Hand-over after the visit to the training company

They run mobile-robot courses at colleges and travel with their own equipment, which they build and repair themselves. They want a two-wheeled indoor base for research and teaching, for students to program and load with experiments.

- **Volume and cost:** 50 a year. They aim at 2,200 euros each for parts and made pieces, without the camera and scanner, which they supply. One-off costs must come back within the first year.
- **Load:** 5 kg (50 N) anywhere on the top deck. A load 200 mm tall must not block the scanner's all-round view.
- **Driving, loaded:** 0.7 m/s on level floor, 1:12 access ramps, and 6 mm door strips forwards and backwards.
- **Size:** it turns on the spot within a 500 mm circle, stands no higher than 850 mm, and weighs at most 20 kg, so that one technician can lift it into a van.
- **Power:** 12 V, 2.5 hours at an average of 55 W.
- **Their camera:** a bar 280 x 58 x 35 mm on a foot 76 x 63 mm, 68 mm high in all. It looks forward and sees 22 degrees up and down.
- **Their scanner:** 56 mm high, on four M2.5 screws, 40 mm apart in front and 56 mm behind, with 69 mm between the rows. After a repair its heading must return within 0.5 degrees.
- **Course content:** ultrasonic ranging on all sides and short-range infrared at the front. USB, display, network and serial ports must be reachable from outside.
- **Safety:** it must feel a touch at the front at creeping speed. A stop button must cut the drive and leave the computer running.
- **Service:** repairs happen in classrooms with hand tools. A battery change should take under ten minutes.

It works in dry rooms on hard floors and thin carpet. Students will bump it into furniture and pick it up by whatever they can grip.

## Design

**What ramps and door strips ask of the wheels**

At the limits the robot weighs 20 + 5 kg, or 245 N. A 1:12 ramp takes 245 x 0.083 = 20 N, and rolling at 3% another 7 N. On wheels 165 mm across that is 27 x 0.0825 / 2 = 1.1 N m each.

I choose 12 V geared motors rated at 1.5 N m and limited to 3.0 N m. They push with 36 N rated and 73 N at the limit. Unloaded they turn at 112 rpm, or 0.97 m/s.

**Where the axle goes**

Driven wheels at the tail with one caster in front would stand on three points and need no springs. But with the axle 100 mm behind the middle, the nose would swing a circle of about 640 mm. So the axle lies in the middle, with a 35 mm swivel caster 162 mm ahead and another behind. The farthest points, the side edges of the nose bumper, then sweep a circle of 443 mm.

**Keeping the driven wheels on the floor**

Four rigid supports in a row do not work. At the foot of a 1:12 ramp the casters would hold the wheels 162 x 0.083 / 2 = 6.7 mm off the floor. Sprung casters would cure that, but the body would sag under its load and nod at every start.

I bolt the casters rigidly to the base and spring the drives. Both ride on one 5 mm aluminium beam, hinged 120 mm ahead of the axle on two bought butt hinges. The wheels drop 8 mm and rise 4 mm, against rubber stops. Over the crest of a ramp the 4 mm runs out and the body rocks on its wheels.

The spring gives 2.2 N/mm x 31 mm = 68 N at 160 mm from the hinge, which is 91 N at the axle. With the drives' own weight the wheels bear about 120 N, whatever lies on the deck. A load at the deck's side edge moves 50 x 164 / 300 = 27 N from one wheel to the other, so both stay down. Over a crest the wheels carry all 245 N, and with that load one of them bears 123 + 27 = 150 N. That bends the beam with up to 150 N x 150 mm = 22.5 N m, or about 40 MPa through its bolt holes if the whole width shares it. The peak beside the brackets, and fatigue there, are still to be worked out.

The price is weaker reversing. The hinge lies 39.5 mm above the floor, so thrust adds a third of itself (39.5 / 120) to the wheel load going forwards and takes as much away in reverse.

**Two drives in 325 mm**

The motors lie end to end, each 100 mm long behind its face, with 6 mm between them because they lean together as the beam bends. Separate couplings of some 25 mm each would push the wheels out of the body. Instead each steel axle is bored to take the gearbox shaft. A 2 x 2 x 16 key carries the torque: 3.0 N m at 4 mm radius is 750 N, or 89 MPa on the 0.8 x 10.5 mm of flank that the hole of its set screw leaves.

Two 6902 bearings keep the wheel's load off the gearbox. The wheel overhangs the outer one by 18 mm and they stand 11 mm apart, so 150 N at the wheel gives 395 N and 245 N, small for bearings of about 2 kN static rating. Housings, axles and hubs are turned, and so are the acetal wheel discs.

**One panel outline for the whole body**

A moulded shell would look smoother, but at 50 a year every 5,000 euros of tooling adds 100 euros to a robot. The cost aim decides for flat sheet. The plan is a twelve-sided figure with 88 mm facets, stretched by one facet at each side. All 24 panels share one outline of 79 x 147 mm and four M4 screws; only their cut-outs differ. They are laser-cut from 2 mm aluminium.

Behind them stand two rings of folded 1.5 mm steel, welded at the corners, with pressed-in nuts. The base is 2 mm steel, since the openings for wheels and drives take much of it away. The middle plate and roof are 2 mm aluminium, the deck 2.5 mm.

**Seeing past the load**

A scanner inside the body would look at posts. It goes on a mast of three steel tubes at the tail, with its beam 740 mm above the floor. That leaves 244 mm between deck and scanner plate. Pilot pins in both plates enter 4.1 mm holes in the mast's feet. Their play of 0.05 mm at 28 mm radius is 0.1 degrees either way at each end.

The camera stands in an open bay between roof and deck, held by two forks. The deck's edge lies 52 mm ahead of its lenses and 37.5 mm above their axis, so it sees 36 degrees upward before the deck cuts in, and more downward.

Eight ultrasonic modules look out round the upper tier, one of them straight back from the tail facet, and two infrared rangers sit between the front bumpers. The ports take the facet at the left rear.

**Being touched, and being stopped**

Three sprung plates cover the nose and the facets at 60 degrees. Each slides 3 mm on two steel pins in acetal sleeves and presses a microswitch. The pins have 0.4 mm of play, so a hit near an edge rocks the plate instead of jamming it.

The stop button opens a self-holding relay. That cuts off the motor bridges and shorts the motors, which brakes them, while the logic supply stays on.

**Batteries and wiring**

Lithium packs would save weight, but the 20 kg limit allows two sealed lead-acid blocks of 12 V 9 Ah, which are cheap and sold everywhere. They lie low on the centre line, and each slides out through an end window 72 mm wide.

Each pack has its own fuse and a keyed plug. Leads cross the middle plate in four grommets. Those of the motors and encoders have slack to bend with the beam. Bought converters supply 5 V and a steady 12 V for the camera.

**Building and opening it**

Casters, trays and beam go onto the base first, then the drives from above, the low boards and the lower ring. Wheels, middle floor, upper ring, roof and deck follow, and the panels close the body. Sensor panels are built on the bench and plugged in.

For the rear battery one panel and a gate come off, six screws in all. The front one also needs its bumper plate removed, with a spanner on each pin.

**Check against the brief**

- Cost: not costed, nor are the one-off costs; both sums are due before release. Flat panels, bought hinges and lead-acid blocks serve it.
- 5 kg anywhere on the deck: at the nose edge, 164 mm ahead of the posts, 50 N gives 29 MPa across the 272 mm between them, and more beside their feet. The sheet yields at about 193 MPa, but until that peak is worked out strength isn't shown; sag is to be tested.
- Load 200 mm tall: met, 244 mm.
- 0.7 m/s: met by calculation. Rolling takes 0.29 of 4.3 N m stall torque, which leaves 0.90 m/s, and about 0.8 m/s on a nearly flat battery. The drag of thin carpet has yet to be measured.
- 1:12 ramp: met on torque, 1.1 against 1.5 N m. Grip is to be tested.
- 6 mm strips: missed. A caster needs 1.15 times its own load as push. With a central load that is nearly 70 N of the 73 N. With the load at the nose it is about 100 N. In reverse I expect about 4 mm with a central load, and less with the load at the tail. Larger caster wheels must come in; their size and the spring's force have to be worked out for both directions, and may raise the base.
- Turning circle: met, 443 mm. Height: met, 751 mm.
- Mass: met as drawn, to be weighed again with every change. The wheel and caster loads of 185 N correspond to 18.9 kg, which leaves 1.1 kg for larger casters, touch strips, fork sensors, further ultrasonic modules, safety relay and brakes.
- 2.5 hours at 55 W: met by calculation, and to be tested. It needs 138 of 216 Wh, and lead-acid gives about three quarters of its nominal charge at this rate: 0.75 x 216 = 162 Wh. That is for new blocks; once they have lost 15% they must be replaced. Two blocks of 7 Ah in the same case size would save up to 1 kg, but give only 126 Wh.
- Camera view: met, 36 degrees against 22. Scanner heading: met when one joint is opened, 0.2 degrees from stop to stop as drawn. With the whole mast off two joints add up to 0.4 of the 0.5 allowed; the tolerances of pins and holes have to be added to that, and then it is to be tested.
- Outside ports: met. Ranging: partly met. With the ports on the tail facet no ultrasonic beam would look straight back, so the eighth module stands there. The beams still leave gaps between them, which are to be tested and closed with further modules.
- Touch at the front: partly met. The two facets between the plates have only rangers, and nothing above 193 mm is felt. Pressure-sensitive strips must cover those facets, the upper front panels and the deck's front edge, and stand on uprights beside the lenses in the camera's open bay, all clear of the sensors' view. A narrow object can still reach the camera between the uprights, so its forks must feel a push too.
- Stop button: met in function, but small relays are no rated safety circuit. A rated safety relay must cut the motor supply instead. On a ramp the stopped robot may creep down, since shorted motors slow it but do not hold it. Each drive needs a brake that a spring closes when the power is cut; room for it has to be found. The model that follows does not have the larger casters, the touch strips, the fork sensors, the further ultrasonic modules, the safety relay or the brakes yet, and all of them hold up its release.
- Battery change and hand tools: to be tested. The front pack is the slow one.
- Knocks, and lifting by any part: not shown. Deck, mast and camera forks have to be worked out for the robot's whole weight and for a blow at full speed.

Three more weak spots remain. The tyre passes the wheel arch by only 1.1 mm at full drop; the tolerances have to be added up against that. The cans of the tail's ultrasonic module stand 7.5 mm proud of their panel with no bumper ahead of them, so backing into a wall strikes them first. That module must sit deeper or get a guard. A sudden step to peak torque pitches the body, so the controller ramps its commands; how steeply is to be found on the first robot.

design.py (build123d, millimetres) builds the pieces and their assembly, and ends with product, the parts list, where each made piece names the folder of its shop programs. Its other words: bodies: what moves as one, the first standing still; joins: how the copies of a body hold; joints: a tree, each at 0 in the pose drawn; lifted: off the floor for this move; stops: copies that meet at the end of a range; couples: gears, screws, belts and cables; followers: pushed along until they touch; rolls: how it runs on the floor; springs: their two ends; cables: drawn only; order: each copy with the way it comes from, and how far; show: about six seconds of the product at work; along: threaded on before the wire is fixed; carries: the load of its use; yearly: how many are made in a year; spec: the ratings, loads, sizes and flows of such a product; drives: what moves each axis; tools: tool points with their payload. Part 1 of 4:

FILE: design.py
"""A two-wheeled indoor research robot. The nose points to -y, the left wheel is at +x."""

import math

from build123d import *


# Plan: a twelve-sided figure, stretched by one facet at each side
FACET = 88
FACET_ANGLE = 30
HALF_TAN = math.tan(math.radians(FACET_ANGLE / 2))
APOTHEM = FACET / 2 / HALF_TAN
STRETCH = FACET / 2

# Levels
GROUND_CLEARANCE = 50
PLATE_T = 2
DECK_T = 2.5
RIM_BREAK = 0.3  # both edges of the four plates' rims are chamfered, and drawn square
TIER_H = 151
BAY_H = 88
MAST_H = 244
Z_LOWER = GROUND_CLEARANCE + PLATE_T
Z_MIDDLE = Z_LOWER + TIER_H
Z_UPPER = Z_MIDDLE + PLATE_T
Z_ROOF = Z_UPPER + TIER_H
Z_BAY = Z_ROOF + PLATE_T
Z_DECK = Z_BAY + BAY_H
Z_MAST = Z_DECK + DECK_T
Z_SCANNER = Z_MAST + MAST_H + DECK_T
LOWER_MID = Z_LOWER + TIER_H / 2
UPPER_MID = Z_UPPER + TIER_H / 2

# Fasteners, by thread size
CLEAR = {2.5: 2.9, 3: 3.4, 4: 4.5, 5: 5.5, 8: 8.3, 12: 12.3, 22: 22.3}
RING_CLEAR = {3: 4, 4: 5}  # where a screw meets a bent and welded ring
CAP_HEAD = {2.5: (4.5, 2), 3: (5.5, 2.5), 4: (7, 3)}  # ISO 4762: head, key
BUTTON_HEAD = {3: (5.7, 1.65, 2), 4: (7.6, 2.2, 2.5), 5: (9.5, 2.75, 3)}  # ISO 7380: head, height, key
SUNK_HEAD_D = 6.72  # ISO 10642 M3
CLINCH = {4: (5.4, 7.9), 5: (6.4, 8.7)}  # shank, body
STANDOFF_D = {2.5: 4.2, 3: 4.2, 4: 7.1}
BLIND_NUT_D, BLIND_NUT_L = 5.4, 8  # blind clinch nuts M3 that hang under the base and the deck
BLIND_NUT_SHANK_D, BLIND_NUT_SHANK_L, BLIND_NUT_DEPTH = 4.2, 1.9, 6.5
PILOT_D, PILOT_L, PILOT_SHANK_D, PILOT_HEAD_D, PILOT_HEAD_H = 4, 10, 4.5, 6.5, 0.8  # self-clinching pins
PILOT_HOLE, PILOT_CLEAR = PILOT_D + 0.1, PILOT_D + 0.2

# Panels
PANEL_W, PANEL_H, PANEL_T, PANEL_R = 79, 147, 2, 10
PANEL_SCREWS = [(u, v) for u in (-24, 24) for v in (-66, 66)]
SONAR_CANS = [(0, -15), (0, 15)]
SONAR_HOLE_D = 17.5
MESH_PITCH, MESH_WIRE, MESH_WIRES = 1.4, 0.4, 8
SONAR_SCREWS = [(10.5, 25.5), (-10.5, -25.5)]
SONAR_BACK = -4.6  # the cans stay 1 behind a bumper that is pushed home
RANGER_SLOT = (28.5, 8)  # round the hoods of a Sharp GP2Y0A21, 27.95 x 7.5
RANGER_SCREWS = [(-18.5, 0), (18.5, 0)]  # Sharp GP2Y0A21
RANGER_SPACER_L = 11
RANGER_BACK = -RANGER_SPACER_L - 1.5
# Height on the panel, cut-out, screw pitch
SOCKETS = {"USB socket": (42, 14, 7, 30), "HDMI socket": (16, 16, 7, 30), "Ethernet socket": (-12, 16, 14, 30)}
SERIAL_AT, SERIAL_HOLE, SERIAL_SCREWS = (0, -42), (18.4, 10), [(-12.5, 0), (12.5, 0)]  # D-sub DE-9
JACK_POST_THREAD, JACK_POST_PITCH, JACK_POST_H, JACK_POST_L = 2.84, 0.635, 4, 6  # 4-40 UNC
STOP_AT, ARM_AT, ROCKER_AT, JACK_AT = (0, 34), (0, -2), (-13, -34), (16, -34)
ROCKER_HOLE = (19.2, 12.9)  # KCD1 rocker switch

# Stations round the body: 0 is the nose, counted toward the left; 3, 4 and 10, 11 share a side
STATION_ANGLES = [0, 30, 60, 90, 90, 120, 150, 180, 210, 240, 270, 270, 300, 330]
REAR_STATIONS = range(4, 11)
SONAR_STATIONS = [0, 2, 4, 6, 8, 10, 12, 7]
CONNECTOR_STATION, CONTROL_STATION = 5, 9
UPPER_BLANKS = [1, 3, 11, 13]
BUMPER_STATIONS = [0, 2, 12]
RANGER_STATIONS = [1, 13]
LOWER_BLANKS = [5, 6, 7, 8, 9]

# Tier frames
FRAME_T, FRAME_BEND_R = 1.5, 1.5
FRAME_APOTHEM = APOTHEM - PANEL_T
END_FACETS = [-60, -30, 0, 30, 60]
FACET_END = (FRAME_APOTHEM - FRAME_T) * HALF_TAN  # where two walls meet at their inner edges
SIDE_L = 2 * (STRETCH + FACET_END)
WINDOW_W, WINDOW_H, WINDOW_R = 72, 116, 3  # a battery passes lengthwise
GATE_NOTCH_W, GATE_NOTCH_H = 34, 8  # under the window, for the battery's gate and its screws
NARROW_FLANGE, WIDE_FLANGE, SIDE_FLANGE = 40, 76, 110
RIM_DEPTH, DEEP_DEPTH = 14, 27  # flanges at base and roof, and at the middle plate
RIM_INSET = 7
DEEP_INSET = 20  # a straight driver passes the roof flange
RIM_PAIR = 31
ACCESS_D = 7  # a base screw passes on its bit
RING_PILOT_FACET = 30  # its bottom flange takes a pin of the base, and before that one of the welding jig
RELIEF_W, RELIEF_DEPTH = 1.5, 4.5
BEND_SLOT_W = 2  # through the middle of the wide top bends
ARCH_R, ARCH_RISE = 84, 4  # the arch's centre lies above the axle
WHEEL_BAY_X = 132
GUARD_T, GUARD_R, GUARD_FOOT, GUARD_SLOT = 1.5, 92, 15, 62  # a wall between each wheel and the wiring
GUARD_SCREWS = [(WHEEL_BAY_X - 8.5, y) for y in (-60, 60)]

# Bumpers
BUMPER_W, BUMPER_H, BUMPER_T, BUMPER_R = 58, 130, 2.5, 10
BUMPER_BACK = 11  # from the frame's face
BUMPER_PINS = [(0, -37.5), (0, 37.5)]
BUMPER_TRAVEL = 3
SWITCH_NUT_H = 4  # two nuts set the plunger against the plate
SLEEVE_FLANGE_D, SLEEVE_FLANGE_H, SLEEVE_TAIL_D, SLEEVE_BORE, SLEEVE_THREAD = 16, 2, 10.6, 6, 12
SPANNER_GAP = BUMPER_BACK - PANEL_T - SLEEVE_FLANGE_H  # between flange and plate; an 8 mm open spanner is 5 thick
SLEEVE_L, SLEEVE_SHANK_L, SLEEVE_RELIEF_L, SLEEVE_THREAD_END, SLEEVE_LAND = 21, 1.5, 2, 11, 5
SPRING_SEAT_D, SPRING_SEAT_DEPTH = 8, SLEEVE_FLANGE_H + SLEEVE_L - SLEEVE_LAND
SPRING_D, SPRING_WIRE, SPRING_COILS, SPRING_FREE, SPRING_L = 7.2, 0.6, 6, 20, 13
PIN_PLAY, PIN_CHAMFER, PIN_TAP_DEPTH, PIN_DRILL_DEPTH = 0.4, 0.3, 8, 10.5
PIN_HEAD_D, PIN_FLATS, PIN_HEAD_H = 11, 8, SPANNER_GAP - BUMPER_TRAVEL
PIN_D, PIN_TAIL_D = SPRING_SEAT_D - PIN_PLAY, SLEEVE_BORE - PIN_PLAY
PIN_L, PIN_SHOULDER = SLEEVE_L + SLEEVE_FLANGE_H + SPANNER_GAP, SLEEVE_LAND + SPRING_L  # from the clip
CLIP_GROOVE_D, CLIP_GROOVE_W, CLIP_D, CLIP_T, PIN_END = 4, 0.75, 9, 0.7, 2  # DIN 6799 4

# Wheels
TYRE_D, WHEEL_W, TREAD_BLOCKS, TREAD_SLANT = 165, 25, 20, 25
TRACK = 300
AXLE_Z = TYRE_D / 2
DISC_D, DISC_BORE, RIM_R = 130, 12, 2
DISH_DEPTH, DISH_OUTER_D, DISH_INNER_D = 7, 122, 102
WEB_T = 8
RECESS_D = 114
RECESS_DEPTH = WHEEL_W - DISH_DEPTH - WEB_T
RIB_W, RIB_DEPTH = 6, 3  # the tyre's rib lies in a groove of the rim
TYRE_STRETCH = 4  # its bore is this much under the rim
WHEEL_SCREWS, WHEEL_PCD, WHEEL_BORE_D, WHEEL_BORE_DEPTH = 6, 25, 7.6, 4
POCKET_RINGS = [(22, 31, 30), (11, 43, 0)]  # diameter, radius, first angle
POCKET_DEPTH = 1

# Suspension
# The body stands on its two rigid casters. Both drives ride on one beam under the base, which is hinged ahead of the axle and pressed down by a spring.
# The wheels bear 120 N and follow sills and ramps; the casters bear the other 65 N and the payload, so that the body starts and stops level at rated torque
BEAM_T, BEAM_GAP, BEAM_R, BEAM_TAB_W = 5, 7, 5, 26
Z_BEAM = GROUND_CLEARANCE - BEAM_GAP - BEAM_T
Z_BEAM_TOP = Z_BEAM + BEAM_T
HINGE_X, HINGE_Y, HINGE_W, HINGE_LEAF, HINGE_T, KNUCKLE_D, HINGE_PIN_D = 80, -120, 30, 20, 1.5, 6, 3
HINGE_Z = Z_BEAM - HINGE_T + KNUCKLE_D / 2
HINGE_HOLE_X, HINGE_HOLE_Y = 8.5, 13.5
HINGE_HOLES = [(-HINGE_HOLE_X, 0), (HINGE_HOLE_X, 0)]
BLOCK_W, BLOCK_H = 20, BEAM_GAP + BEAM_T  # flat bar between the base and a hinge
BEAM_SPRING_Y, BEAM_SPRING_D, BEAM_SPRING_WIRE, BEAM_SPRING_COILS, BEAM_SPRING_FREE = 40, 25, 2, 6, 60  # 2.2 N a mm, 69 N fitted
SPRING_WAY_D = BEAM_SPRING_D + 4
SEAT_FLANGE_H, SEAT_SPIGOT_D, SEAT_SPIGOT_L, SEAT_PIN_D, SEAT_PIN_L = 1.5, BEAM_SPRING_D - 2 * BEAM_SPRING_WIRE - 0.5, 4, STANDOFF_D[4] - 0.2, 1.8
STOP_X, STOP_Y, STOP_SLOT, STOP_POST_L = 45, -26, (10, 8.5), 25  # the wheels drop 8, until rubber buffers on two posts meet the base
BUFFER_D, BUFFER_BORE, BUFFER_H, STOP_WASHER_D, STOP_WASHER_T = 14, 7, 4, 12, 1
Z_BUFFER = Z_BEAM + STOP_POST_L - BUFFER_H
PAD_D, PAD_H = 10, 3  # the wheels rise 4, until the beam meets two rubber pads

# Drives, measured outward along the axle
MOTOR_D, MOTOR_L, MOTOR_SHAFT_D, MOTOR_SHAFT_L = 36, 100, 8, 23
KEY_W, KEY_L, KEY_AT, KEY_TOP = 2, 16, 14, 4.8  # parallel key DIN 6885 A 2 x 2 x 16 in the gearbox shaft
MOTOR_PILOT_D, MOTOR_PCD = 22, 28  # 36 mm planetary gearbox face; one H7 bore of the bracket centres it and the housing
SPIGOT_D, SPIGOT_L = MOTOR_PILOT_D - 0.02, 1.8
MOTOR_GAP = 6  # between the two encoder caps, which lean together as the beam bends
MOTOR_X = MOTOR_GAP / 2 + MOTOR_L
BRACKET_T, BRACKET_W, BRACKET_FOOT, BRACKET_TOP, BRACKET_R = 4, 62, 44, 30, 12
BRACKET_DROP = AXLE_Z - Z_BEAM_TOP
DRIVE_WAY_X, DRIVE_WAY = 88, (64, 70)  # the base's opening for a bracket and its housing
BRACKET_BOLTS = [(side, back) for side in (-22, 22) for back in (16, 35)]
BRACKET_PILOTS = [(side, 25.5) for side in (-22, 22)]
HOUSING_X = MOTOR_X + BRACKET_T
HOUSING_FLANGE_D, HOUSING_FLANGE_L, HOUSING_D, HOUSING_L, HOUSING_PCD = 56, 11, 38, 32, 46
HOUSING_BORE, SHOULDER_D, SHOULDER_RELIEF = 19, 25, 1
RING_GROOVE_R, RING_GROOVE_W, RING_GROOVE_DEPTH = MOTOR_PCD / 2 + 0.15, 6, 3.3  # for the motor's screws
BEARING_BORE, BEARING_D, BEARING_W, INNER_RING_D, OUTER_RING_BORE = 15, 28, 7, 19.2, 19.4  # 6902
SEAT_D, JOURNAL_D = BEARING_D + 0.01, BEARING_BORE + 0.01  # H7 slides, k5 is pressed
SHOULDER_L, SPACER_L = 10.5, 4
SPACER_D = BEARING_D - 0.1
INNER_SPACER_D, INNER_SPACER_BORE = 19, BEARING_BORE + 0.1
CIRCLIP_GROOVE_D, CIRCLIP_GROOVE_W, CIRCLIP_T = 29.4, 1.3, 1.2  # DIN 472 28
BEARING_STACK = 2 * BEARING_W + SPACER_L
AXLE_GAP = 1
AXLE_X = HOUSING_X + AXLE_GAP
COLLAR_D, COLLAR_L = 18, SHOULDER_L - AXLE_GAP
JOURNAL_L = BEARING_STACK - 0.3
AXLE_END_D, AXLE_L = 11.97, 51
SOCKET_DEPTH, SET_SCREW_AT, SET_SCREW_L = 22, 5.5, 4
KEYWAY_TOP, KEYWAY_L, KEYWAY_RELIEF_D, KEYWAY_RELIEF_W = KEY_TOP + 0.2, 17.5, 10.6, 2.5  # DIN 6885; the slotting tool runs out in a groove
HUB_X = HOUSING_X + SHOULDER_L + BEARING_STACK
DISC_X = (TRACK - WHEEL_W) / 2
HUB_D, HUB_BOSS_D, HUB_FLANGE_L = 34, 18, 8
HUB_L = DISC_X + RECESS_DEPTH - HUB_X
HUB_PIN_D, HUB_PIN_L, HUB_PIN_AT = 4, 32, HUB_L - HUB_FLANGE_L / 2  # spring pin ISO 8752
AXLE_PIN_AT = HUB_X + HUB_PIN_AT - AXLE_X
EDGE = 0.5  # lead-in chamfers

# Casters
CASTER_Y, CASTER_HEADING = 162, 35  # the rear one mirrors the front one
CASTER_WHEEL_D, CASTER_CORE_D, CASTER_WHEEL_W = 35, 27, 14
CASTER_H, CASTER_TRAIL, CASTER_PLATE, CASTER_PLATE_T = 48, 20, 42, 2
CASTER_SCREWS = [(x, y) for x in (-16, 16) for y in (-16, 16)]
SHIM_T = GROUND_CLEARANCE - CASTER_H

# Batteries, 12 V 9 Ah blocks, sold to within 1 mm
BATTERY_W, BATTERY_L, BATTERY_H = 65, 151, 94
TERMINAL_X, TERMINAL_Y, TERMINAL_H = 22, 66, 5  # at the inner end, with the tabs toward the window
TAB_W, TAB_L, TAB_T = 6.3, 8, 0.8  # Faston 250
TERMINAL_POST_W, TERMINAL_POST_L = 6, 4
CONTACT_GRIP = 0.04  # a sprung contact is drawn this much into its partner
BOOT_W, BOOT_H, BOOT_L, FUSE_L, BOOT_END = 14, 9, 22, 38, TERMINAL_Y + 7  # fuse holder and boot cover tab and post
XT60_W, XT60_H, XT60_L, XT60_DEPTH, XT60_WALL, XT60_KEY = 16, 8, 16, 7, 1, 2.5  # each half of a pack's keyed plug
XT60_PITCH, XT60_PIN_D = 7.2, 3.5
XT60_AT = (-23, -60)  # where the halves meet
STRAP_X, STRAP_W, STRAP_T, STRAP_L, STRAP_LOOP_D = 22.5, 15, 1, 50, 20
SIDE_GAP, GATE_GAP = 2, 3  # the battery lies against the tray's back; foam takes up these gaps
FOAM_W, FOAM_L, SIDE_FOAM_T, GATE_FOAM_T = 20, 30, 3, 4
SIDE_FOAM_AT, GATE_FOAM_Z = (42, 12.5), 20  # y and z: the battery meets the side pads only at the end of its way
TRAY_Y, TRAY_W, TRAY_L, TRAY_T = 101.5, BATTERY_W + 2 * SIDE_GAP, BATTERY_L + GATE_GAP, 2  # inside
TRAY_WALL, TRAY_LIP, TRAY_CORNER = 25, 15, 5
TRAY_BACK_W, TRAY_BACK_GAP = 24, 15
HOOK_L, HOOK_TOP = 16, BATTERY_H + 2.5 + TRAY_T  # the tray's back and the gate reach over the battery
GATE_T, GATE_W, GATE_STEM, GATE_FOOT = 2, 32, 24, 14
PAD_SQUEEZE = 0.5
GATE_TOP = BATTERY_H + PAD_H - PAD_SQUEEZE + GATE_T
GATE_SCREWS, GATE_SLOT_L = [(x, -8) for x in (-9, 9)], CLEAR[4] + 3  # x, z; the gate is pushed down onto the battery, then screwed tight
TRAY_LEG_L = 25
TRAY_SEAT_AT = (0, TRAY_Y - BEAM_SPRING_Y)
TRAY_LEGS = [(x, y) for x in (-23, 23) for y in (-9, 52)]
Z_BATTERY = Z_LOWER + TRAY_LEG_L
Z_BEAM_SPRING = Z_BEAM_TOP + SEAT_FLANGE_H
BEAM_SPRING_L = Z_BATTERY - TRAY_T - SEAT_FLANGE_H - Z_BEAM_SPRING

# Electronics
BOARD_T, BOARD_R, BOARD_HOLE_D, BOARD_STANDOFF_L = 1.6, 3, 3.2, 10
LOW_BOARD = (76, 100)
LOW_BOARD_HOLES = [(x, y) for x in (-34, 34) for y in (-46, 0, 46)]
INTERFACE_BOARD = (120, 80)
INTERFACE_HOLES = [(x, y) for x in (-56, 56) for y in (-36, 36)] + [(0, -22), (0, 22)]
POWER_AT, DRIVER_AT, INTERFACE_AT = (-78, 88), (78, -88), (0, -75)
CONVERTERS_AT = [(-80, -62), (-80, -108)]
COMPUTER_AT, USB_HUB_AT, IMU_AT = (35, 70), (-40, 70), (0, 0)
CONVERTER_HOLES = [(-28, 0), (28, 0)]
USB_HUB_HOLES = [(0, -45), (0, 45)]
COMPUTER_HOLES = [(x, y) for x in (-24.5, 24.5) for y in (-39, 19)]  # Raspberry Pi, 49 x 58
IMU_HOLES = [(-10, 0), (10, 0)]
POWER_PLUGS = {"front battery": (-20.5, -42), "rear battery": (20.5, -42), "main switch": (28, -12), "charger": (28, -22), "motor rail": (-18, 42),
               "logic converter": (5, 42), "camera converter": (20, 42), "arm": (-1, 30), "stop": (8, 30), "watchdog": (28, 30)}
DRIVER_PLUGS = {"left motor": (-29, 25), "right motor": (-29, -25), "motor rail": (-22, 0), "control": (16, 44)}
INTERFACE_PLUGS = {**{f"sonar {k}": (x, -34) for k, x in enumerate((0, 14.5, 29, 43.5, -43.5, -29, -14.5))}, "sonar 7": (-24, 20),
                   "bumper 0": (10, -22), "bumper 1": (36, -22), "bumper 2": (-24, -22), "ranger 0": (23, -22), "ranger 1": (-12, -22),
                   "left encoder": (44, 34), "driver": (24, 34), "link": (4, 34), "inertial": (-11, 34), "right encoder": (-26, 34), "watchdog": (-40, 34), "supply": (-47, 22)}
BUZZER_AT, SOUND_HOLE_D, SOUND_HOLE_PITCH = (-46, -14), 3.5, 6  # on the interface board, under a grille in the roof
GROMMET_HOLE_D, GROMMET_BORE = 20, 16
MIDDLE_GROMMETS = {"nose": (0, -150), "left": (90, -10), "right": (-90, -10), "tail": (-85, 95)}
ROOF_GROMMET = (-70, -10)
ROOF_LEADS = {"supply": (-4, 3), "data": (3, 4)}  # place in the grommet, diameter
ROOF_SOCKETS, ROOF_SOCKET_TURN = {"scanner": (-72, 120), "radio": (-45, 78)}, 120
LEAD_HOLE_D, LEAD_BUSH_BORE = 14, 3  # a micro USB plug passes the hole
SCANNER_LEAD_AT = (-11, 0)  # from the head's axis
TIE_BASE, TIE_SEAT = 14, 3.75  # adhesive cable clips, and the height of the leads in them
BATTERY_CLIP_X, BATTERY_CLIPS_Y = -46, (5, 40)
BUMPER_CLIP_X, DECK_CLIP_AT, MAST_CLIPS_Z = 60, (-35, 160), (45, 185)

# Camera and its forks
CAMERA_FRONT, CAMERA_DEPTH = -158, 58
CAMERA_L, CAMERA_BACK_L, CAMERA_H, CAMERA_BACK_H = 280, 206, 35, 32
CAMERA_AXIS_H = 50.5
CAMERA_Y = CAMERA_FRONT + CAMERA_DEPTH / 2
LENSES, LENS_D = (-62.5, -12.5, 12.5), 18
SEAM_W, SEAM_DEPTH, BEZEL_DEPTH = 0.6, 0.4, 4
VENTS, VENT_PITCH = 12, 4
FORK_X = 91
FORK_T = 3
FORK_GAP, FORK_PRONG, FORK_NECK = CAMERA_DEPTH + 0.6, 13, 47
FORK_NECK_H, FORK_KNEE_H, FORK_SEAT_H, FORK_H, FORK_FOOT = 8, 24, 32, 68, 19
FORK_SCREWS = [(13, -10), (13, 10)]

# Posts and mast: tube 20 x 10 with a foot welded to each end
# Pilot pins in the deck and in the scanner plate enter the mast's feet, and set the scanner's heading to 0.2 degrees
TUBE_W, TUBE_H, TUBE_WALL, TUBE_R = 20, 10, 1.5, 2.5
FOOT_TAB_W, FOOT_REACH, FOOT_SCREW = 10, 15, 10
FOOT_T = 3
POSTS = [(136, -44, 45), (-136, -44, -45), (100, 146, 120), (-100, 146, -120)]  # x, y, turn
MASTS = [(0, 148, 0), (24, 192, 120), (-24, 192, -120)]
POST_L = BAY_H - 2 * FOOT_T
MAST_L = MAST_H - 2 * FOOT_T

# Scanner, measured from its head's axis and the plate's top
SCANNER_Y, SCANNER_MOTOR_Y = 171, -47
SCANNER_SCREWS = [(-20, -41.5), (20, -41.5), (-28, 27.5), (28, 27.5)]  # RPLIDAR A1
SCANNER_PLATE = [(14, -68, 17), (35, -14, 110), (33, 33, 5)]  # half outline: x, y, radius
SCANNER_FRAME = [(9, -64.5, 16), (24, -44, 20), (38.5, -7, 100), (31.5, 31, 3.5)]
SCANNER_BOARD = [(22.5, -45.5, 3.5), (35.5, -8, 100), (31.8, 31.3, 3.8)]
SCANNER_POST_H, SCANNER_FRAME_T, SCANNER_H, SCANNER_HEAD_D = 24, 6, 56, 70
SCANNER_WINDOW, SCANNER_WINDOW_Z, SCANNER_WINDOW_TURN = (50, 13), SCANNER_H - 11, -35
SCANNER_BOARD_SCREWS = [(-23, -19), (23, -19)]  # under the scanner's board
BELT_Z, BELT_T, HEAD_GROOVE_D, PULLEY_GROOVE_D = 32, 1.5, 66, 11


# ---------------------------------------------------------------- shared outlines and places

FLIP = Rot(180, 0, 0)
HALF_TURN = Rot(0, 0, 180)


def facet(angle):
    """The outer face of an end frame's facet: x along it, y up, z outward."""
    return Rot(0, 0, angle) * Pos(0, -FRAME_APOTHEM, 0) * Rot(90, 0, 0)


def station(index, z):
    return Pos(0, STRETCH if index in REAR_STATIONS else -STRETCH, z) * facet(STATION_ANGLES[index])


def flange_of(angle):
    """Width of a facet's flanges, and where their screws stand along it."""
    return (WIDE_FLANGE, [-RIM_PAIR, RIM_PAIR]) if abs(angle) == FACET_ANGLE else (NARROW_FLANGE, [0])


def spots(place, points):
    return [tuple((place * Pos(*point)).position)[:2] for point in points]


def end_frame_holes(inset):
    return [spot for angle in END_FACETS for spot in spots(facet(angle), [(u, 0, -inset) for u in flange_of(angle)[1]])]


def ring_holes(inset, along_side):
    """The screws of a frame ring: nose, tail, left side, right side."""
    nose = [(x, y - STRETCH) for x, y in end_frame_holes(inset)]
    left = [(FRAME_APOTHEM - inset, y) for y in along_side]
    return nose + [(-x, -y) for x, y in nose] + left + [(-x, -y) for x, y in left]


def shifted(at, points):
    return [(at[0] + x, at[1] + y) for x, y in points]


def circle_of(diameter, count, first=0):
    turns = [math.radians(first + 360 * k / count) for k in range(count)]
    return [(diameter / 2 * math.cos(a), diameter / 2 * math.sin(a)) for a in turns]


def standing(posts, z=0):
    return [Pos(x, y, z) * Rot(0, 0, turn) for x, y, turn in posts]


def foot_screws(posts, side=1):
    return [spots(place, [(0, side * FOOT_SCREW)])[0] for place in standing(posts)]


ENDS = [Location(), HALF_TURN]  # nose and tail, or left and right
BASE_SCREWS = ring_holes(RIM_INSET, [])
MIDDLE_SCREWS = ring_holes(DEEP_INSET, [-STRETCH, STRETCH])
ROOF_SCREWS = ring_holes(RIM_INSET, [0])
MOTOR_BOLTS = [spot for end in ENDS for spot in spots(end, [(MOTOR_X - back, side) for side, back in BRACKET_BOLTS])]
DRIVE_PILOTS = [spot for end in ENDS for spot in spots(end, [(MOTOR_X - back, side) for side, back in BRACKET_PILOTS])]
RING_PILOT = spots(facet(RING_PILOT_FACET), [(0, 0, -RIM_INSET)])
BASE_PILOTS = [spot for end in ENDS for spot in spots(end * Pos(0, -STRETCH), RING_PILOT)]
GUARD_BOLTS = [spot for end in ENDS for spot in spots(end, GUARD_SCREWS)]
CASTER_BOLTS = [spot for y in (-CASTER_Y, CASTER_Y) for spot in shifted((0, y), CASTER_SCREWS)]
BLOCKS_AT, FLAPS_AT = ([(x, HINGE_Y + y) for x in (HINGE_X, -HINGE_X)] for y in (-HINGE_HOLE_Y, HINGE_HOLE_Y))
BLOCK_BOLTS, FLAP_BOLTS = ([spot for at in places for spot in shifted(at, HINGE_HOLES)] for places in (BLOCKS_AT, FLAPS_AT))
STOP_POSTS, BUMP_PADS = ([(x, y) for x in (STOP_X, -STOP_X)] for y in (STOP_Y, 0))
TRAY_BOLTS = [spot for end in ENDS for spot in spots(end * Pos(0, -TRAY_Y), TRAY_LEGS)]
FORK_PLACES = [Pos(0, CAMERA_Y, Z_BAY) * end * Pos(FORK_X, 0, 0) for end in ENDS]
FORK_BOLTS = [spot for place in FORK_PLACES for spot in spots(place, FORK_SCREWS)]
MAST_BOLTS = foot_screws(MASTS, -1)  # the mast's lower feet point outward, clear of the upper ones
MAST_PILOTS = [(x, y) for x, y, _ in MASTS]
LOW_STANDOFFS = shifted(POWER_AT, LOW_BOARD_HOLES) + shifted(DRIVER_AT, LOW_BOARD_HOLES) + [spot for at in CONVERTERS_AT for spot in shifted(at, CONVERTER_HOLES)]
HIGH_STANDOFFS = shifted(INTERFACE_AT, INTERFACE_HOLES) + shifted(USB_HUB_AT, USB_HUB_HOLES)
SMALL_STANDOFFS = shifted(COMPUTER_AT, COMPUTER_HOLES) + shifted(IMU_AT, IMU_HOLES)
SOUND_HOLES = shifted(INTERFACE_AT, shifted(BUZZER_AT, [(0, 0)] + circle_of(2 * SOUND_HOLE_PITCH, 6) + circle_of(4 * SOUND_HOLE_PITCH, 12)))
ROOF_PORTS = standing([(*at, ROOF_SOCKET_TURN) for at in ROOF_SOCKETS.values()], Z_ROOF)


def plan_outline():
    corners = circle_of(FACET / math.sin(math.radians(FACET_ANGLE / 2)), 360 // FACET_ANGLE, FACET_ANGLE / 2)
    with BuildSketch() as plan:
        Polygon(*[(x, y + math.copysign(STRETCH, y)) for x, y in corners], align=None)
    return plan.sketch


def rounded_outline(corners):
    """A closed outline through corners (x, y, radius), counter-clockwise."""
    with BuildSketch() as outline:
        Polygon(*[corner[:2] for corner in corners], align=None)
        for x, y, radius in corners:
            if radius:
                fillet(outline.vertices().sort_by_distance((x, y, 0))[0], radius)
    return outline.sketch


def mirrored(half):
    return half + [(-x, y, radius) for x, y, radius in reversed(half)]


def sheet_section(corners, thickness, radius):
    """The section of a bent sheet whose outer face runs through corners, turning left at each."""
    outer = [Vector(corner) for corner in corners]
    normals = [(b - a).normalized().rotate(Axis.Z, 90) for a, b in zip(outer, outer[1:])]
    inner = [p + (m + n) * thickness / (1 + m.dot(n)) for p, m, n in zip(outer, normals[:1] + normals, normals + normals[-1:])]
    with BuildSketch() as section:
        with BuildLine():
            FilletPolyline(*outer, radius=radius + thickness)
            FilletPolyline(*inner, radius=radius)
            Line(outer[0], inner[0])
            Line(outer[-1], inner[-1])
        make_face()
    return section.sketch


def half_section(points):
    """The section of a round piece from (diameter, z) points, to revolve about z."""
    with BuildSketch(Plane.XZ) as section:
        Polygon(*[(d / 2, z) for d, z in points], align=None)
    return section.sketch


def holes(points, diameter, z=0):
    """Through holes along z in the part that is being built."""
    with Locations(*[(x, y, z) for x, y in points]):
        Hole(diameter / 2)


def block(size, at=(0, 0, 0), mode=Mode.ADD):
    """A box that stands on at, in the part that is being built."""
    with Locations(at):
        Box(*size, align=(Align.CENTER, Align.CENTER, Align.MIN), mode=mode)


def rod(diameter, length, at=(0, 0, 0), mode=Mode.ADD):
    """A cylinder that stands on at, in the part that is being built."""
    with Locations(at):
        Cylinder(diameter / 2, length, align=(Align.CENTER, Align.CENTER, Align.MIN), mode=mode)


def socket_screws(name):
    pitch = SOCKETS[name][3]
    return [(-pitch / 2, 0), (pitch / 2, 0)]


def socket_opening(name):
    with BuildSketch() as opening:
        Rectangle(*SOCKETS[name][1:3])
        with Locations(*socket_screws(name)):
            Circle(CLEAR[3] / 2)
    return opening.sketch


def drill_point(diameter):
    return diameter / 2 / math.tan(math.radians(59))


# ---------------------------------------------------------------- plates

def make_base_plate():
    with BuildPart() as plate:
        extrude(plan_outline(), PLATE_T)
        with BuildSketch():
            with Locations((APOTHEM, 0), (-APOTHEM, 0)):
                RectangleRounded(2 * (APOTHEM - WHEEL_BAY_X), 2 * ARCH_R, 5)
            with GridLocations(2 * DRIVE_WAY_X, 0, 2, 1):
                RectangleRounded(*DRIVE_WAY, 5)
            with Locations(*STOP_POSTS):
                SlotOverall(*STOP_SLOT, rotation=90)
        extrude(amount=PLATE_T, mode=Mode.SUBTRACT)
        holes(BASE_SCREWS, BLIND_NUT_SHANK_D)
        holes([(0, BEAM_SPRING_Y)], SPRING_WAY_D)
        holes(BASE_PILOTS, PILOT_SHANK_D)
        holes(CASTER_BOLTS + GUARD_BOLTS + BLOCK_BOLTS, CLINCH[4][0])
        holes(TRAY_BOLTS, CLEAR[4])
        holes(LOW_STANDOFFS, STANDOFF_D[3])
    return plate.part


def make_middle_plate():
    with BuildPart() as plate:
        extrude(plan_outline(), PLATE_T)
        holes(MIDDLE_SCREWS, RING_CLEAR[4])
        holes(HIGH_STANDOFFS + SMALL_STANDOFFS, STANDOFF_D[3])
        holes(MIDDLE_GROMMETS.values(), GROMMET_HOLE_D)
    return plate.part


def make_roof_plate():
    with BuildPart() as plate:
        extrude(plan_outline(), PLATE_T)
        holes(ROOF_SCREWS, RING_CLEAR[4])
        holes(foot_screws(POSTS), CLEAR[3])
        holes(FORK_BOLTS, CLINCH[4][0])
        holes([ROOF_GROMMET], GROMMET_HOLE_D)
        holes(SOUND_HOLES, SOUND_HOLE_D)
        for port in ROOF_PORTS:
            extrude(Pos(0, 0, -Z_ROOF) * port * socket_opening("USB socket"), PLATE_T, mode=Mode.SUBTRACT)
    return plate.part


def make_deck():
    with BuildPart() as plate:
        extrude(plan_outline(), DECK_T)
        holes(foot_screws(POSTS), CLEAR[3])
        holes(MAST_BOLTS, BLIND_NUT_SHANK_D)
        holes(MAST_PILOTS, PILOT_SHANK_D)
        holes([ROOF_SOCKETS["scanner"]], LEAD_HOLE_D)
    return plate.part


def make_scanner_plate():
    with BuildPart() as plate:
        extrude(rounded_outline(mirrored(SCANNER_PLATE)), DECK_T)
        holes(SCANNER_SCREWS, 2.5)  # M2.5
        holes(shifted((0, -SCANNER_Y), foot_screws(MASTS)), CLEAR[3])
        holes(shifted((0, -SCANNER_Y), MAST_PILOTS), PILOT_SHANK_D)
        holes([SCANNER_LEAD_AT], LEAD_HOLE_D)
    return plate.part


# ---------------------------------------------------------------- tier frames

def fold_flange(face, end, width, depth):
    """Folds a flange inward from the top (end 1) or the bottom (end -1) of a wall, between two reliefs."""
    zone = FRAME_BEND_R + FRAME_T
    with BuildSketch(face) as notch:
        with Locations((0, end * TIER_H / 2)):
            Rectangle(width + RELIEF_W, 2 * RELIEF_DEPTH - RELIEF_W)
            with GridLocations(width + RELIEF_W, 0, 2, 1):
                SlotOverall(2 * RELIEF_DEPTH, RELIEF_W, rotation=90)
    extrude(notch.sketch, FRAME_T, both=True, mode=Mode.SUBTRACT)
    across = Plane(face.origin, x_dir=face.z_dir, z_dir=-end * face.x_dir)
    section = sheet_section([(0, TIER_H / 2 - 2 * zone), (0, TIER_H / 2), (-depth, TIER_H / 2)], FRAME_T, FRAME_BEND_R)
    extrude(across * section, width / 2, both=True)


def panel_opening():
    """What lies behind one panel: a window and four holes for clinch nuts."""
    with BuildSketch() as opening:
        RectangleRounded(WINDOW_W, WINDOW_H, WINDOW_R)
        with Locations(*PANEL_SCREWS):
            Circle(CLINCH[4][0] / 2)
    return opening.sketch


def gate_notch():
    with BuildSketch() as notch:
        with Locations((0, -WINDOW_H / 2)):
            RectangleRounded(GATE_NOTCH_W, 2 * GATE_NOTCH_H, WINDOW_R)
    return notch.sketch


def end_frame(top_depth, bottom_depth, hole_rows, pilots=(), notched=False):
    """Five facets round the nose or tail. hole_rows: end, inset and diameter of the holes in the flanges."""
    half = FRAME_APOTHEM * HALF_TAN
    corners = spots(facet(END_FACETS[0]), [(-FACET_END, 0)]) + [spots(facet(angle), [(half, 0)])[0] for angle in END_FACETS[:-1]] + spots(facet(END_FACETS[-1]), [(FACET_END, 0)])
    with BuildPart() as frame:
        extrude(sheet_section(corners, FRAME_T, FRAME_BEND_R), TIER_H / 2, both=True)
        for angle in END_FACETS:
            face = Plane(facet(angle))
            extrude(face * panel_opening(), FRAME_T, both=True, mode=Mode.SUBTRACT)
            fold_flange(face, 1, flange_of(angle)[0], top_depth)
            fold_flange(face, -1, flange_of(angle)[0], bottom_depth)
            if flange_of(angle)[0] == WIDE_FLANGE:
                block((BEND_SLOT_W, 2 * RELIEF_DEPTH, RELIEF_DEPTH), facet(angle) * Pos(0, TIER_H / 2, -RELIEF_DEPTH), Mode.SUBTRACT)
        if notched:
            extrude(Plane(facet(0)) * gate_notch(), FRAME_T, both=True, mode=Mode.SUBTRACT)
        for x, y in pilots:
            rod(PILOT_CLEAR, FRAME_T, (x, y, -TIER_H / 2), Mode.SUBTRACT)
        for end, inset, diameter in hole_rows:
            with Locations(*[(x, y, end * TIER_H / 2) for x, y in end_frame_holes(inset)]):
                Cylinder(diameter / 2, 2 * FRAME_T, mode=Mode.SUBTRACT)
    return frame.part


LOWER_FRAME_HOLES = [(1, DEEP_INSET, CLINCH[4][0]), (1, RIM_INSET, ACCESS_D), (-1, RIM_INSET, RING_CLEAR[3])]
UPPER_FRAME_HOLES = [(1, RIM_INSET, CLINCH[4][0]), (-1, DEEP_INSET, RING_CLEAR[4])]


def make_lower_end_frame():
    return end_frame(DEEP_DEPTH, RIM_DEPTH, LOWER_FRAME_HOLES, RING_PILOT, notched=True)


def make_upper_end_frame():
    return end_frame(RIM_DEPTH, DEEP_DEPTH, UPPER_FRAME_HOLES)


def arch_opening():
    with BuildSketch() as arch:
        with Locations((0, AXLE_Z + ARCH_RISE - LOWER_MID)):
            Circle(ARCH_R)
            Rectangle(2 * ARCH_R, ARCH_R, align=(Align.CENTER, Align.MAX))
    return arch.sketch


def make_arch_wall():
    with BuildPart() as wall:
        block((SIDE_L, TIER_H, FRAME_T), (0, 0, -FRAME_T))
        extrude(arch_opening(), -FRAME_T, mode=Mode.SUBTRACT)
        fold_flange(Plane.XY, 1, SIDE_FLANGE, DEEP_DEPTH)
        with Locations(*[(u, TIER_H / 2, -DEEP_INSET) for u in (-STRETCH, STRETCH)]):
            Cylinder(CLINCH[4][0] / 2, 2 * FRAME_T, rotation=(90, 0, 0), mode=Mode.SUBTRACT)
    return wall.part


def make_side_frame():
    with BuildPart() as wall:
        block((SIDE_L, TIER_H, FRAME_T), (0, 0, -FRAME_T))
        for u in (-STRETCH, STRETCH):
            extrude(Pos(u, 0) * panel_opening(), -FRAME_T, mode=Mode.SUBTRACT)
        fold_flange(Plane.XY, 1, NARROW_FLANGE, RIM_DEPTH)
        fold_flange(Plane.XY, -1, SIDE_FLANGE, DEEP_DEPTH)
        with Locations((0, TIER_H / 2, -RIM_INSET)):
            Cylinder(CLINCH[4][0] / 2, 2 * FRAME_T, rotation=(90, 0, 0), mode=Mode.SUBTRACT)
        with Locations(*[(u, -TIER_H / 2, -DEEP_INSET) for u in (-STRETCH, STRETCH)]):
            Cylinder(RING_CLEAR[4] / 2, 2 * FRAME_T, rotation=(90, 0, 0), mode=Mode.SUBTRACT)
    return wall.part


GUARD_AXIS = AXLE_Z - Z_LOWER


def guard_outline(bottom):
    """Round over the wheel, with a slot that passes the bearing housing's flange, and in which the housing rises and drops."""
    with BuildSketch() as outline:
        with Locations((0, GUARD_AXIS)):
            Circle(GUARD_R)
            Rectangle(2 * GUARD_R, GUARD_R, align=(Align.CENTER, Align.MAX))
            Circle(GUARD_SLOT / 2, mode=Mode.SUBTRACT)
            Rectangle(GUARD_SLOT, GUARD_R, align=(Align.CENTER, Align.MAX), mode=Mode.SUBTRACT)
        split(bisect_by=Plane.XZ.offset(-bottom), keep=Keep.BOTTOM)
    return outline.sketch


def make_wheel_guard():
    """The origin is the middle of the base's top."""
    feet = sheet_section([(WHEEL_BAY_X - GUARD_FOOT, 0), (WHEEL_BAY_X, 0), (WHEEL_BAY_X, GUARD_FOOT / 2)], GUARD_T, GUARD_T)
    with BuildPart() as guard:
        extrude(Plane.YZ.offset(WHEEL_BAY_X) * guard_outline(2 * GUARD_T), -GUARD_T)
        extrude(Plane.XZ * feet, GUARD_R, both=True)
        block((2 * GUARD_FOOT, GUARD_SLOT, GUARD_FOOT), (WHEEL_BAY_X, 0, 0), Mode.SUBTRACT)
        holes(GUARD_SCREWS, CLEAR[4])
    return guard.part


# ---------------------------------------------------------------- panels

def panel_outline():
    with BuildSketch() as outline:
        RectangleRounded(PANEL_W, PANEL_H, PANEL_R)
        with Locations(*PANEL_SCREWS):
            Circle(CLEAR[4] / 2, mode=Mode.SUBTRACT)
    return outline.sketch


def make_blank_panel():
    with BuildPart() as panel:
        extrude(panel_outline(), PANEL_T)
    return panel.part


def make_sonar_panel():
    with BuildPart() as panel:
        extrude(panel_outline(), PANEL_T)
        holes(SONAR_CANS, SONAR_HOLE_D)
        holes(SONAR_SCREWS, CLEAR[2.5])
    return panel.part


def make_ranger_panel():
    with BuildPart() as panel:
        extrude(panel_outline(), PANEL_T)
        block((*RANGER_SLOT, PANEL_T), mode=Mode.SUBTRACT)
        holes(RANGER_SCREWS, CLEAR[3])
    return panel.part


def make_bumper_panel():
    with BuildPart() as panel:
        extrude(panel_outline(), PANEL_T)
        holes(BUMPER_PINS, CLEAR[SLEEVE_THREAD])
        holes([(0, 0)], CLEAR[8])
    return panel.part


def make_connector_panel():
    with BuildPart() as panel:
        extrude(panel_outline(), PANEL_T)
        for name, (v, *_) in SOCKETS.items():
            extrude(Pos(0, v) * socket_opening(name), PANEL_T, mode=Mode.SUBTRACT)
        block((*SERIAL_HOLE, PANEL_T), SERIAL_AT, Mode.SUBTRACT)
        holes(shifted(SERIAL_AT, SERIAL_SCREWS), CLEAR[3])
    return panel.part


def make_control_panel():
    with BuildPart() as panel:
        extrude(panel_outline(), PANEL_T)
        holes([STOP_AT], CLEAR[22])
        holes([ARM_AT], CLEAR[12])
        holes([JACK_AT], CLEAR[8])
        block((*ROCKER_HOLE, PANEL_T), ROCKER_AT, Mode.SUBTRACT)
    return panel.part


# ---------------------------------------------------------------- bumpers

def make_bumper_plate():
    with BuildPart() as plate:
        with BuildSketch():
            RectangleRounded(BUMPER_W, BUMPER_H, BUMPER_R)
        extrude(amount=BUMPER_T)
        with Locations(*[(u, v, BUMPER_T) for u, v in BUMPER_PINS]):
            CounterSinkHole(CLEAR[3] / 2, SUNK_HEAD_D / 2, counter_sink_angle=90)
    return plate.part

def make_bumper_sleeve():
    """The flange lies on the panel and stops the pin's head; a thin nut M12 x 1 holds it from behind."""
    relief_end, seat = SLEEVE_SHANK_L + SLEEVE_RELIEF_L, SLEEVE_FLANGE_H - SPRING_SEAT_DEPTH
    with BuildPart() as sleeve:
        revolve(half_section([
            (SLEEVE_BORE, -SLEEVE_L), (SLEEVE_TAIL_D, -SLEEVE_L), (SLEEVE_TAIL_D, -SLEEVE_THREAD_END), (SLEEVE_THREAD, 1 - SLEEVE_THREAD_END),
            (SLEEVE_THREAD, -relief_end), (SLEEVE_TAIL_D, -relief_end), (SLEEVE_TAIL_D, -SLEEVE_SHANK_L), (SLEEVE_THREAD, -SLEEVE_SHANK_L), (SLEEVE_THREAD, 0),
            (SLEEVE_FLANGE_D, 0), (SLEEVE_FLANGE_D, SLEEVE_FLANGE_H), (SPRING_SEAT_D, SLEEVE_FLANGE_H), (SPRING_SEAT_D, seat), (SLEEVE_BORE, seat)]), Axis.Z)
        chamfer(sleeve.faces().sort_by(Axis.Z)[0].edges(), EDGE)
    return sleeve.part


def make_bumper_pin():
    """Its play lets the plate rock onto the switch when a corner is hit; a spanner holds the flats of its head while the plate is screwed on."""
    neck = PIN_L - PIN_HEAD_H
    with BuildPart() as pin:
        revolve(half_section([
            (0, -PIN_END), (PIN_TAIL_D, -PIN_END), (PIN_TAIL_D, -CLIP_GROOVE_W), (CLIP_GROOVE_D, -CLIP_GROOVE_W), (CLIP_GROOVE_D, 0), (PIN_TAIL_D, 0),
            (PIN_TAIL_D, PIN_SHOULDER), (PIN_D - 2 * PIN_CHAMFER, PIN_SHOULDER), (PIN_D, PIN_SHOULDER + PIN_CHAMFER),
            (PIN_D, neck), (PIN_HEAD_D, neck), (PIN_HEAD_D, PIN_L), (3, PIN_L),  # M3
            (3, PIN_L - PIN_TAP_DEPTH), (2.5, PIN_L - PIN_TAP_DEPTH), (2.5, PIN_L - PIN_DRILL_DEPTH), (0, PIN_L - PIN_DRILL_DEPTH - drill_point(2.5))]), Axis.Z)
        chamfer(pin.faces().sort_by(Axis.Z)[0].edges(), PIN_CHAMFER)
        for side in (-1, 1):
            block((PIN_HEAD_D, PIN_HEAD_D, PIN_HEAD_H), (0, side * (PIN_FLATS + PIN_HEAD_D) / 2, neck), Mode.SUBTRACT)
    return pin.part


def make_bumper_spring():
    return make_tube(SPRING_D, SPRING_D - 2 * SPRING_WIRE, SPRING_L)


# ---------------------------------------------------------------- drives and wheels

def make_axle_beam():
    """It takes the moment of the overhung wheels, from the hinges at its front edge to the spring's tab at the back."""
    front, back, tip = HINGE_Y + KNUCKLE_D / 2 + 0.5, BRACKET_W / 2, BEAM_SPRING_Y + BEAM_TAB_W / 2
    with BuildPart() as beam:
        extrude(rounded_outline(mirrored([(HOUSING_X, front, BEAM_R), (HOUSING_X, back, BEAM_R), (BEAM_TAB_W / 2, back, BEAM_R), (BEAM_TAB_W / 2, tip, 2 * BEAM_R)])), BEAM_T)
        holes(MOTOR_BOLTS, CLEAR[5])
        holes(DRIVE_PILOTS, PILOT_SHANK_D)
        holes(FLAP_BOLTS, CLINCH[4][0])
        holes([*STOP_POSTS, (0, BEAM_SPRING_Y)], STANDOFF_D[4])
    return beam.part


def make_hinge_block():
    with BuildPart() as spacer:
        block((HINGE_W, BLOCK_W, BLOCK_H))
        holes(HINGE_HOLES, CLEAR[4])
    return spacer.part


def make_beam_spring():
    return make_tube(BEAM_SPRING_D, BEAM_SPRING_D - 2 * BEAM_SPRING_WIRE, BEAM_SPRING_L)


def make_spring_seat():
    """Its pin stands in the beam or in the rear tray, and its spigot in the spring."""
    top = SEAT_FLANGE_H + SEAT_SPIGOT_L
    with BuildPart() as seat:
        revolve(half_section([(0, -SEAT_PIN_L), (SEAT_PIN_D, -SEAT_PIN_L), (SEAT_PIN_D, 0), (BEAM_SPRING_D, 0), (BEAM_SPRING_D, SEAT_FLANGE_H),
                              (SEAT_SPIGOT_D, SEAT_FLANGE_H), (SEAT_SPIGOT_D, top), (0, top)]), Axis.Z)
        ends = seat.faces().sort_by(Axis.Z)
        chamfer(ends[0].edges() + ends[-1].edges(), EDGE)
    return seat.part


def make_motor_bracket():
    """The origin is on the motor's axis at its face; z points to the wheel, y up."""
    with BuildPart() as bracket:
        section = sheet_section([(-BRACKET_FOOT, -BRACKET_DROP), (BRACKET_T, -BRACKET_DROP), (BRACKET_T, BRACKET_TOP)], BRACKET_T, BRACKET_T)
        extrude(Plane.ZY * section, BRACKET_W / 2, both=True)
        fillet(bracket.edges().filter_by(Axis.Z).group_by(Axis.Y)[-1], BRACKET_R)
        holes([(0, 0)], MOTOR_PILOT_D)
        holes(circle_of(MOTOR_PCD, 4), CLEAR[3])
        holes(circle_of(HOUSING_PCD, 4, 45), CLEAR[4])
        for diameter, places in ((CLINCH[5][0], BRACKET_BOLTS), (PILOT_HOLE, BRACKET_PILOTS)):
            with Locations(*[(side, -BRACKET_DROP, -back) for side, back in places]):
                Cylinder(diameter / 2, 2 * BRACKET_T, rotation=(90, 0, 0), mode=Mode.SUBTRACT)
    return bracket.part


GROOVE_AT = SHOULDER_L + BEARING_STACK


def make_bearing_housing():
    """The axle with its bearings slides into one bore, between a shoulder and a circlip; the spigot enters the bracket."""
    relief = SHOULDER_L - SHOULDER_RELIEF
    with BuildPart() as housing:
        revolve(half_section([
            (HOUSING_BORE, -SPIGOT_L), (SPIGOT_D - 2 * EDGE, -SPIGOT_L), (SPIGOT_D, EDGE - SPIGOT_L), (SPIGOT_D, 0),
            (HOUSING_FLANGE_D, 0), (HOUSING_FLANGE_D, HOUSING_FLANGE_L), (HOUSING_D, HOUSING_FLANGE_L), (HOUSING_D, HOUSING_L),
            (SEAT_D, HOUSING_L), (SEAT_D, GROOVE_AT + CIRCLIP_GROOVE_W), (CIRCLIP_GROOVE_D, GROOVE_AT + CIRCLIP_GROOVE_W), (CIRCLIP_GROOVE_D, GROOVE_AT),
            (SEAT_D, GROOVE_AT), (SEAT_D, SHOULDER_L), (SHOULDER_D, SHOULDER_L), (SHOULDER_D, relief), (HOUSING_BORE, relief)]), Axis.Z)
        chamfer(housing.faces().sort_by(Axis.Z)[-1].edges(), EDGE)
        with BuildSketch():
            Circle(RING_GROOVE_R + RING_GROOVE_W / 2)
            Circle(RING_GROOVE_R - RING_GROOVE_W / 2, mode=Mode.SUBTRACT)
        extrude(amount=RING_GROOVE_DEPTH, mode=Mode.SUBTRACT)
        holes(circle_of(HOUSING_PCD, 4, 45), 4)  # M4
        rod(CLEAR[4], HOUSING_FLANGE_D / 2, Pos(0, 0, AXLE_GAP + SET_SCREW_AT) * Rot(-90, 0, 0), Mode.SUBTRACT)  # way to the set screw
    return housing.part


def make_bearing_spacer():
    return make_tube(SPACER_D, SHOULDER_D, SPACER_L)


def make_inner_spacer():
    return make_tube(INNER_SPACER_D, INNER_SPACER_BORE, SPACER_L)


def make_axle():
    """Its bored end is the coupling: it takes the gearbox shaft and its key, on which a set screw takes up the play. A cross pin holds the hub."""
    step = COLLAR_L + JOURNAL_L
    with BuildPart() as axle:
        revolve(half_section([
            (MOTOR_SHAFT_D, 0), (COLLAR_D, 0), (COLLAR_D, COLLAR_L), (JOURNAL_D, COLLAR_L), (JOURNAL_D, step - EDGE), (JOURNAL_D - 2 * EDGE, step),
            (AXLE_END_D, step), (AXLE_END_D, AXLE_L), (0, AXLE_L), (0, SOCKET_DEPTH + drill_point(MOTOR_SHAFT_D)), (MOTOR_SHAFT_D, SOCKET_DEPTH)]), Axis.Z)
        ends = axle.faces().sort_by(Axis.Z)
        chamfer(ends[0].edges() + ends[-1].edges(), EDGE)
        rod(4, COLLAR_D / 2, Pos(0, 0, SET_SCREW_AT) * Rot(-90, 0, 0), Mode.SUBTRACT)  # M4
        rod(KEYWAY_RELIEF_D, KEYWAY_RELIEF_W, (0, 0, KEYWAY_L), Mode.SUBTRACT)
        block((KEY_W, KEYWAY_TOP, KEYWAY_L), (0, KEYWAY_TOP / 2, 0), Mode.SUBTRACT)
        with Locations((0, 0, AXLE_PIN_AT)):
            Cylinder(HUB_PIN_D / 2, COLLAR_D, rotation=(90, 0, 0), mode=Mode.SUBTRACT)
    return axle.part


def make_hub():
    with BuildPart() as hub:
        revolve(half_section([(DISC_BORE, 0), (HUB_BOSS_D, 0), (HUB_BOSS_D, HUB_L - HUB_FLANGE_L), (HUB_D, HUB_L - HUB_FLANGE_L), (HUB_D, HUB_L), (DISC_BORE, HUB_L)]), Axis.Z)
        chamfer(hub.faces().sort_by(Axis.Z)[0].edges(), EDGE)
        holes(circle_of(WHEEL_PCD, WHEEL_SCREWS), 4)  # M4
        with Locations((0, 0, HUB_PIN_AT)):
            Cylinder(HUB_PIN_D / 2, HUB_D, rotation=(90, 0, 0), mode=Mode.SUBTRACT)
    return hub.part


WEB_TOP = WHEEL_W - DISH_DEPTH


def make_wheel_disc():
    near, far = (WHEEL_W - RIB_W) / 2, (WHEEL_W + RIB_W) / 2
    with BuildPart() as disc:
        revolve(half_section([
            (DISC_BORE, RECESS_DEPTH), (RECESS_D, RECESS_DEPTH), (RECESS_D, 0), (DISC_D, 0), (DISC_D, near), (DISC_D - 2 * RIB_DEPTH, near), (DISC_D - 2 * RIB_DEPTH, far),
            (DISC_D, far), (DISC_D, WHEEL_W), (DISH_OUTER_D, WHEEL_W), (DISH_INNER_D, WEB_TOP), (DISC_BORE, WEB_TOP)]), Axis.Z)
        fillet(disc.faces().sort_by(Axis.Z)[-1].outer_wire().edges(), RIM_R)
        with Locations((0, 0, WEB_TOP)):
            with PolarLocations(WHEEL_PCD / 2, WHEEL_SCREWS):
                CounterBoreHole(CLEAR[4] / 2, WHEEL_BORE_D / 2, WHEEL_BORE_DEPTH)
            for diameter, radius, first in POCKET_RINGS:
                with PolarLocations(radius, WHEEL_SCREWS, first):
                    Cylinder(diameter / 2, 2 * POCKET_DEPTH, mode=Mode.SUBTRACT)
    return disc.part


# ---------------------------------------------------------------- battery tray, caster shim, forks, posts, boards

def make_battery_tray():
    """The origin is the middle of the floor's top; the battery slides in from -y, until it is under the hook of the back."""
    x, y = TRAY_W / 2 + TRAY_T, TRAY_L / 2
    with BuildPart() as tray:
        sides = sheet_section([(-x, TRAY_WALL - TRAY_T), (-x, -TRAY_T), (x, -TRAY_T), (x, TRAY_WALL - TRAY_T)], TRAY_T, TRAY_T)
        extrude(Plane.XZ.offset(TRAY_BACK_GAP - y) * sides, TRAY_L - TRAY_BACK_GAP - TRAY_CORNER)
        back = sheet_section([(0, -TRAY_T), (y + TRAY_T, -TRAY_T), (y + TRAY_T, HOOK_TOP), (y + TRAY_T - HOOK_L, HOOK_TOP)], TRAY_T, TRAY_T)
        extrude(Plane.YZ * back, TRAY_BACK_W / 2, both=True)
        extrude(Plane.YZ * sheet_section([(0, 0), (-y, 0), (-y, -TRAY_LIP)], TRAY_T, TRAY_T), GATE_W / 2, both=True)
        with Locations(*TRAY_LEGS, TRAY_SEAT_AT):
            Hole(STANDOFF_D[4] / 2, 2 * TRAY_T)
        with Locations(*[(u, -y, z) for u, z in GATE_SCREWS]):
            Cylinder(CLINCH[4][0] / 2, 2 * TRAY_T, rotation=(90, 0, 0), mode=Mode.SUBTRACT)
    return tray.part


GATE_FACE = -TRAY_L / 2 - GATE_T


def gate_outline(top):
    with BuildSketch() as outline:
        add(rounded_outline(mirrored([(GATE_W / 2, -GATE_FOOT, 3), (GATE_W / 2, 0, 3), (GATE_STEM / 2, GATE_FOOT, 5), (GATE_STEM / 2, top, 0)])))
        with Locations(*GATE_SCREWS):
            SlotOverall(GATE_SLOT_L, CLEAR[4], rotation=90, mode=Mode.SUBTRACT)
    return outline.sketch


def make_battery_gate():
    """It shuts the tray, and stands between the battery and the bumper's pins. Its origin is the tray's."""
    with BuildPart() as gate:
        extrude(Plane.XZ.offset(TRAY_L / 2) * gate_outline(GATE_TOP - 2 * GATE_T), GATE_T)
        hook = sheet_section([(GATE_FACE + HOOK_L, GATE_TOP), (GATE_FACE, GATE_TOP), (GATE_FACE, GATE_TOP - HOOK_L)], GATE_T, GATE_T)
        extrude(Plane.YZ * hook, GATE_STEM / 2, both=True)
    return gate.part


def make_caster_shim():
    with BuildPart() as shim:
        with BuildSketch():
            RectangleRounded(CASTER_PLATE + 2, CASTER_PLATE + 2, 5)
        extrude(amount=SHIM_T)
        holes(CASTER_SCREWS, CLEAR[4])
    return shim.part


FORK_OUTLINE = mirrored([(FORK_NECK / 2, 2 * FORK_T, 0), (FORK_NECK / 2, FORK_NECK_H, 0), (FORK_GAP / 2 + FORK_PRONG, FORK_KNEE_H, 5),
                         (FORK_GAP / 2 + FORK_PRONG, FORK_H, 4), (FORK_GAP / 2, FORK_H, 4), (FORK_GAP / 2, FORK_SEAT_H, 2)])


def make_camera_fork():
    with BuildPart() as fork:
        extrude(Plane.YZ * rounded_outline(FORK_OUTLINE), FORK_T)
        foot = sheet_section([(0, FORK_NECK_H), (0, 0), (FORK_FOOT, 0)], FORK_T, FORK_T)
        extrude(Plane.XZ * foot, FORK_NECK / 2, both=True)
        holes(FORK_SCREWS, CLEAR[4])
    return fork.part


def tube_section():
    with BuildSketch() as section:
        RectangleRounded(TUBE_W, TUBE_H, TUBE_R)
        RectangleRounded(TUBE_W - 2 * TUBE_WALL, TUBE_H - 2 * TUBE_WALL, TUBE_R - TUBE_WALL, mode=Mode.SUBTRACT)
    return section.sketch


def make_deck_post():
    with BuildPart() as post:
        extrude(tube_section(), POST_L)
    return post.part
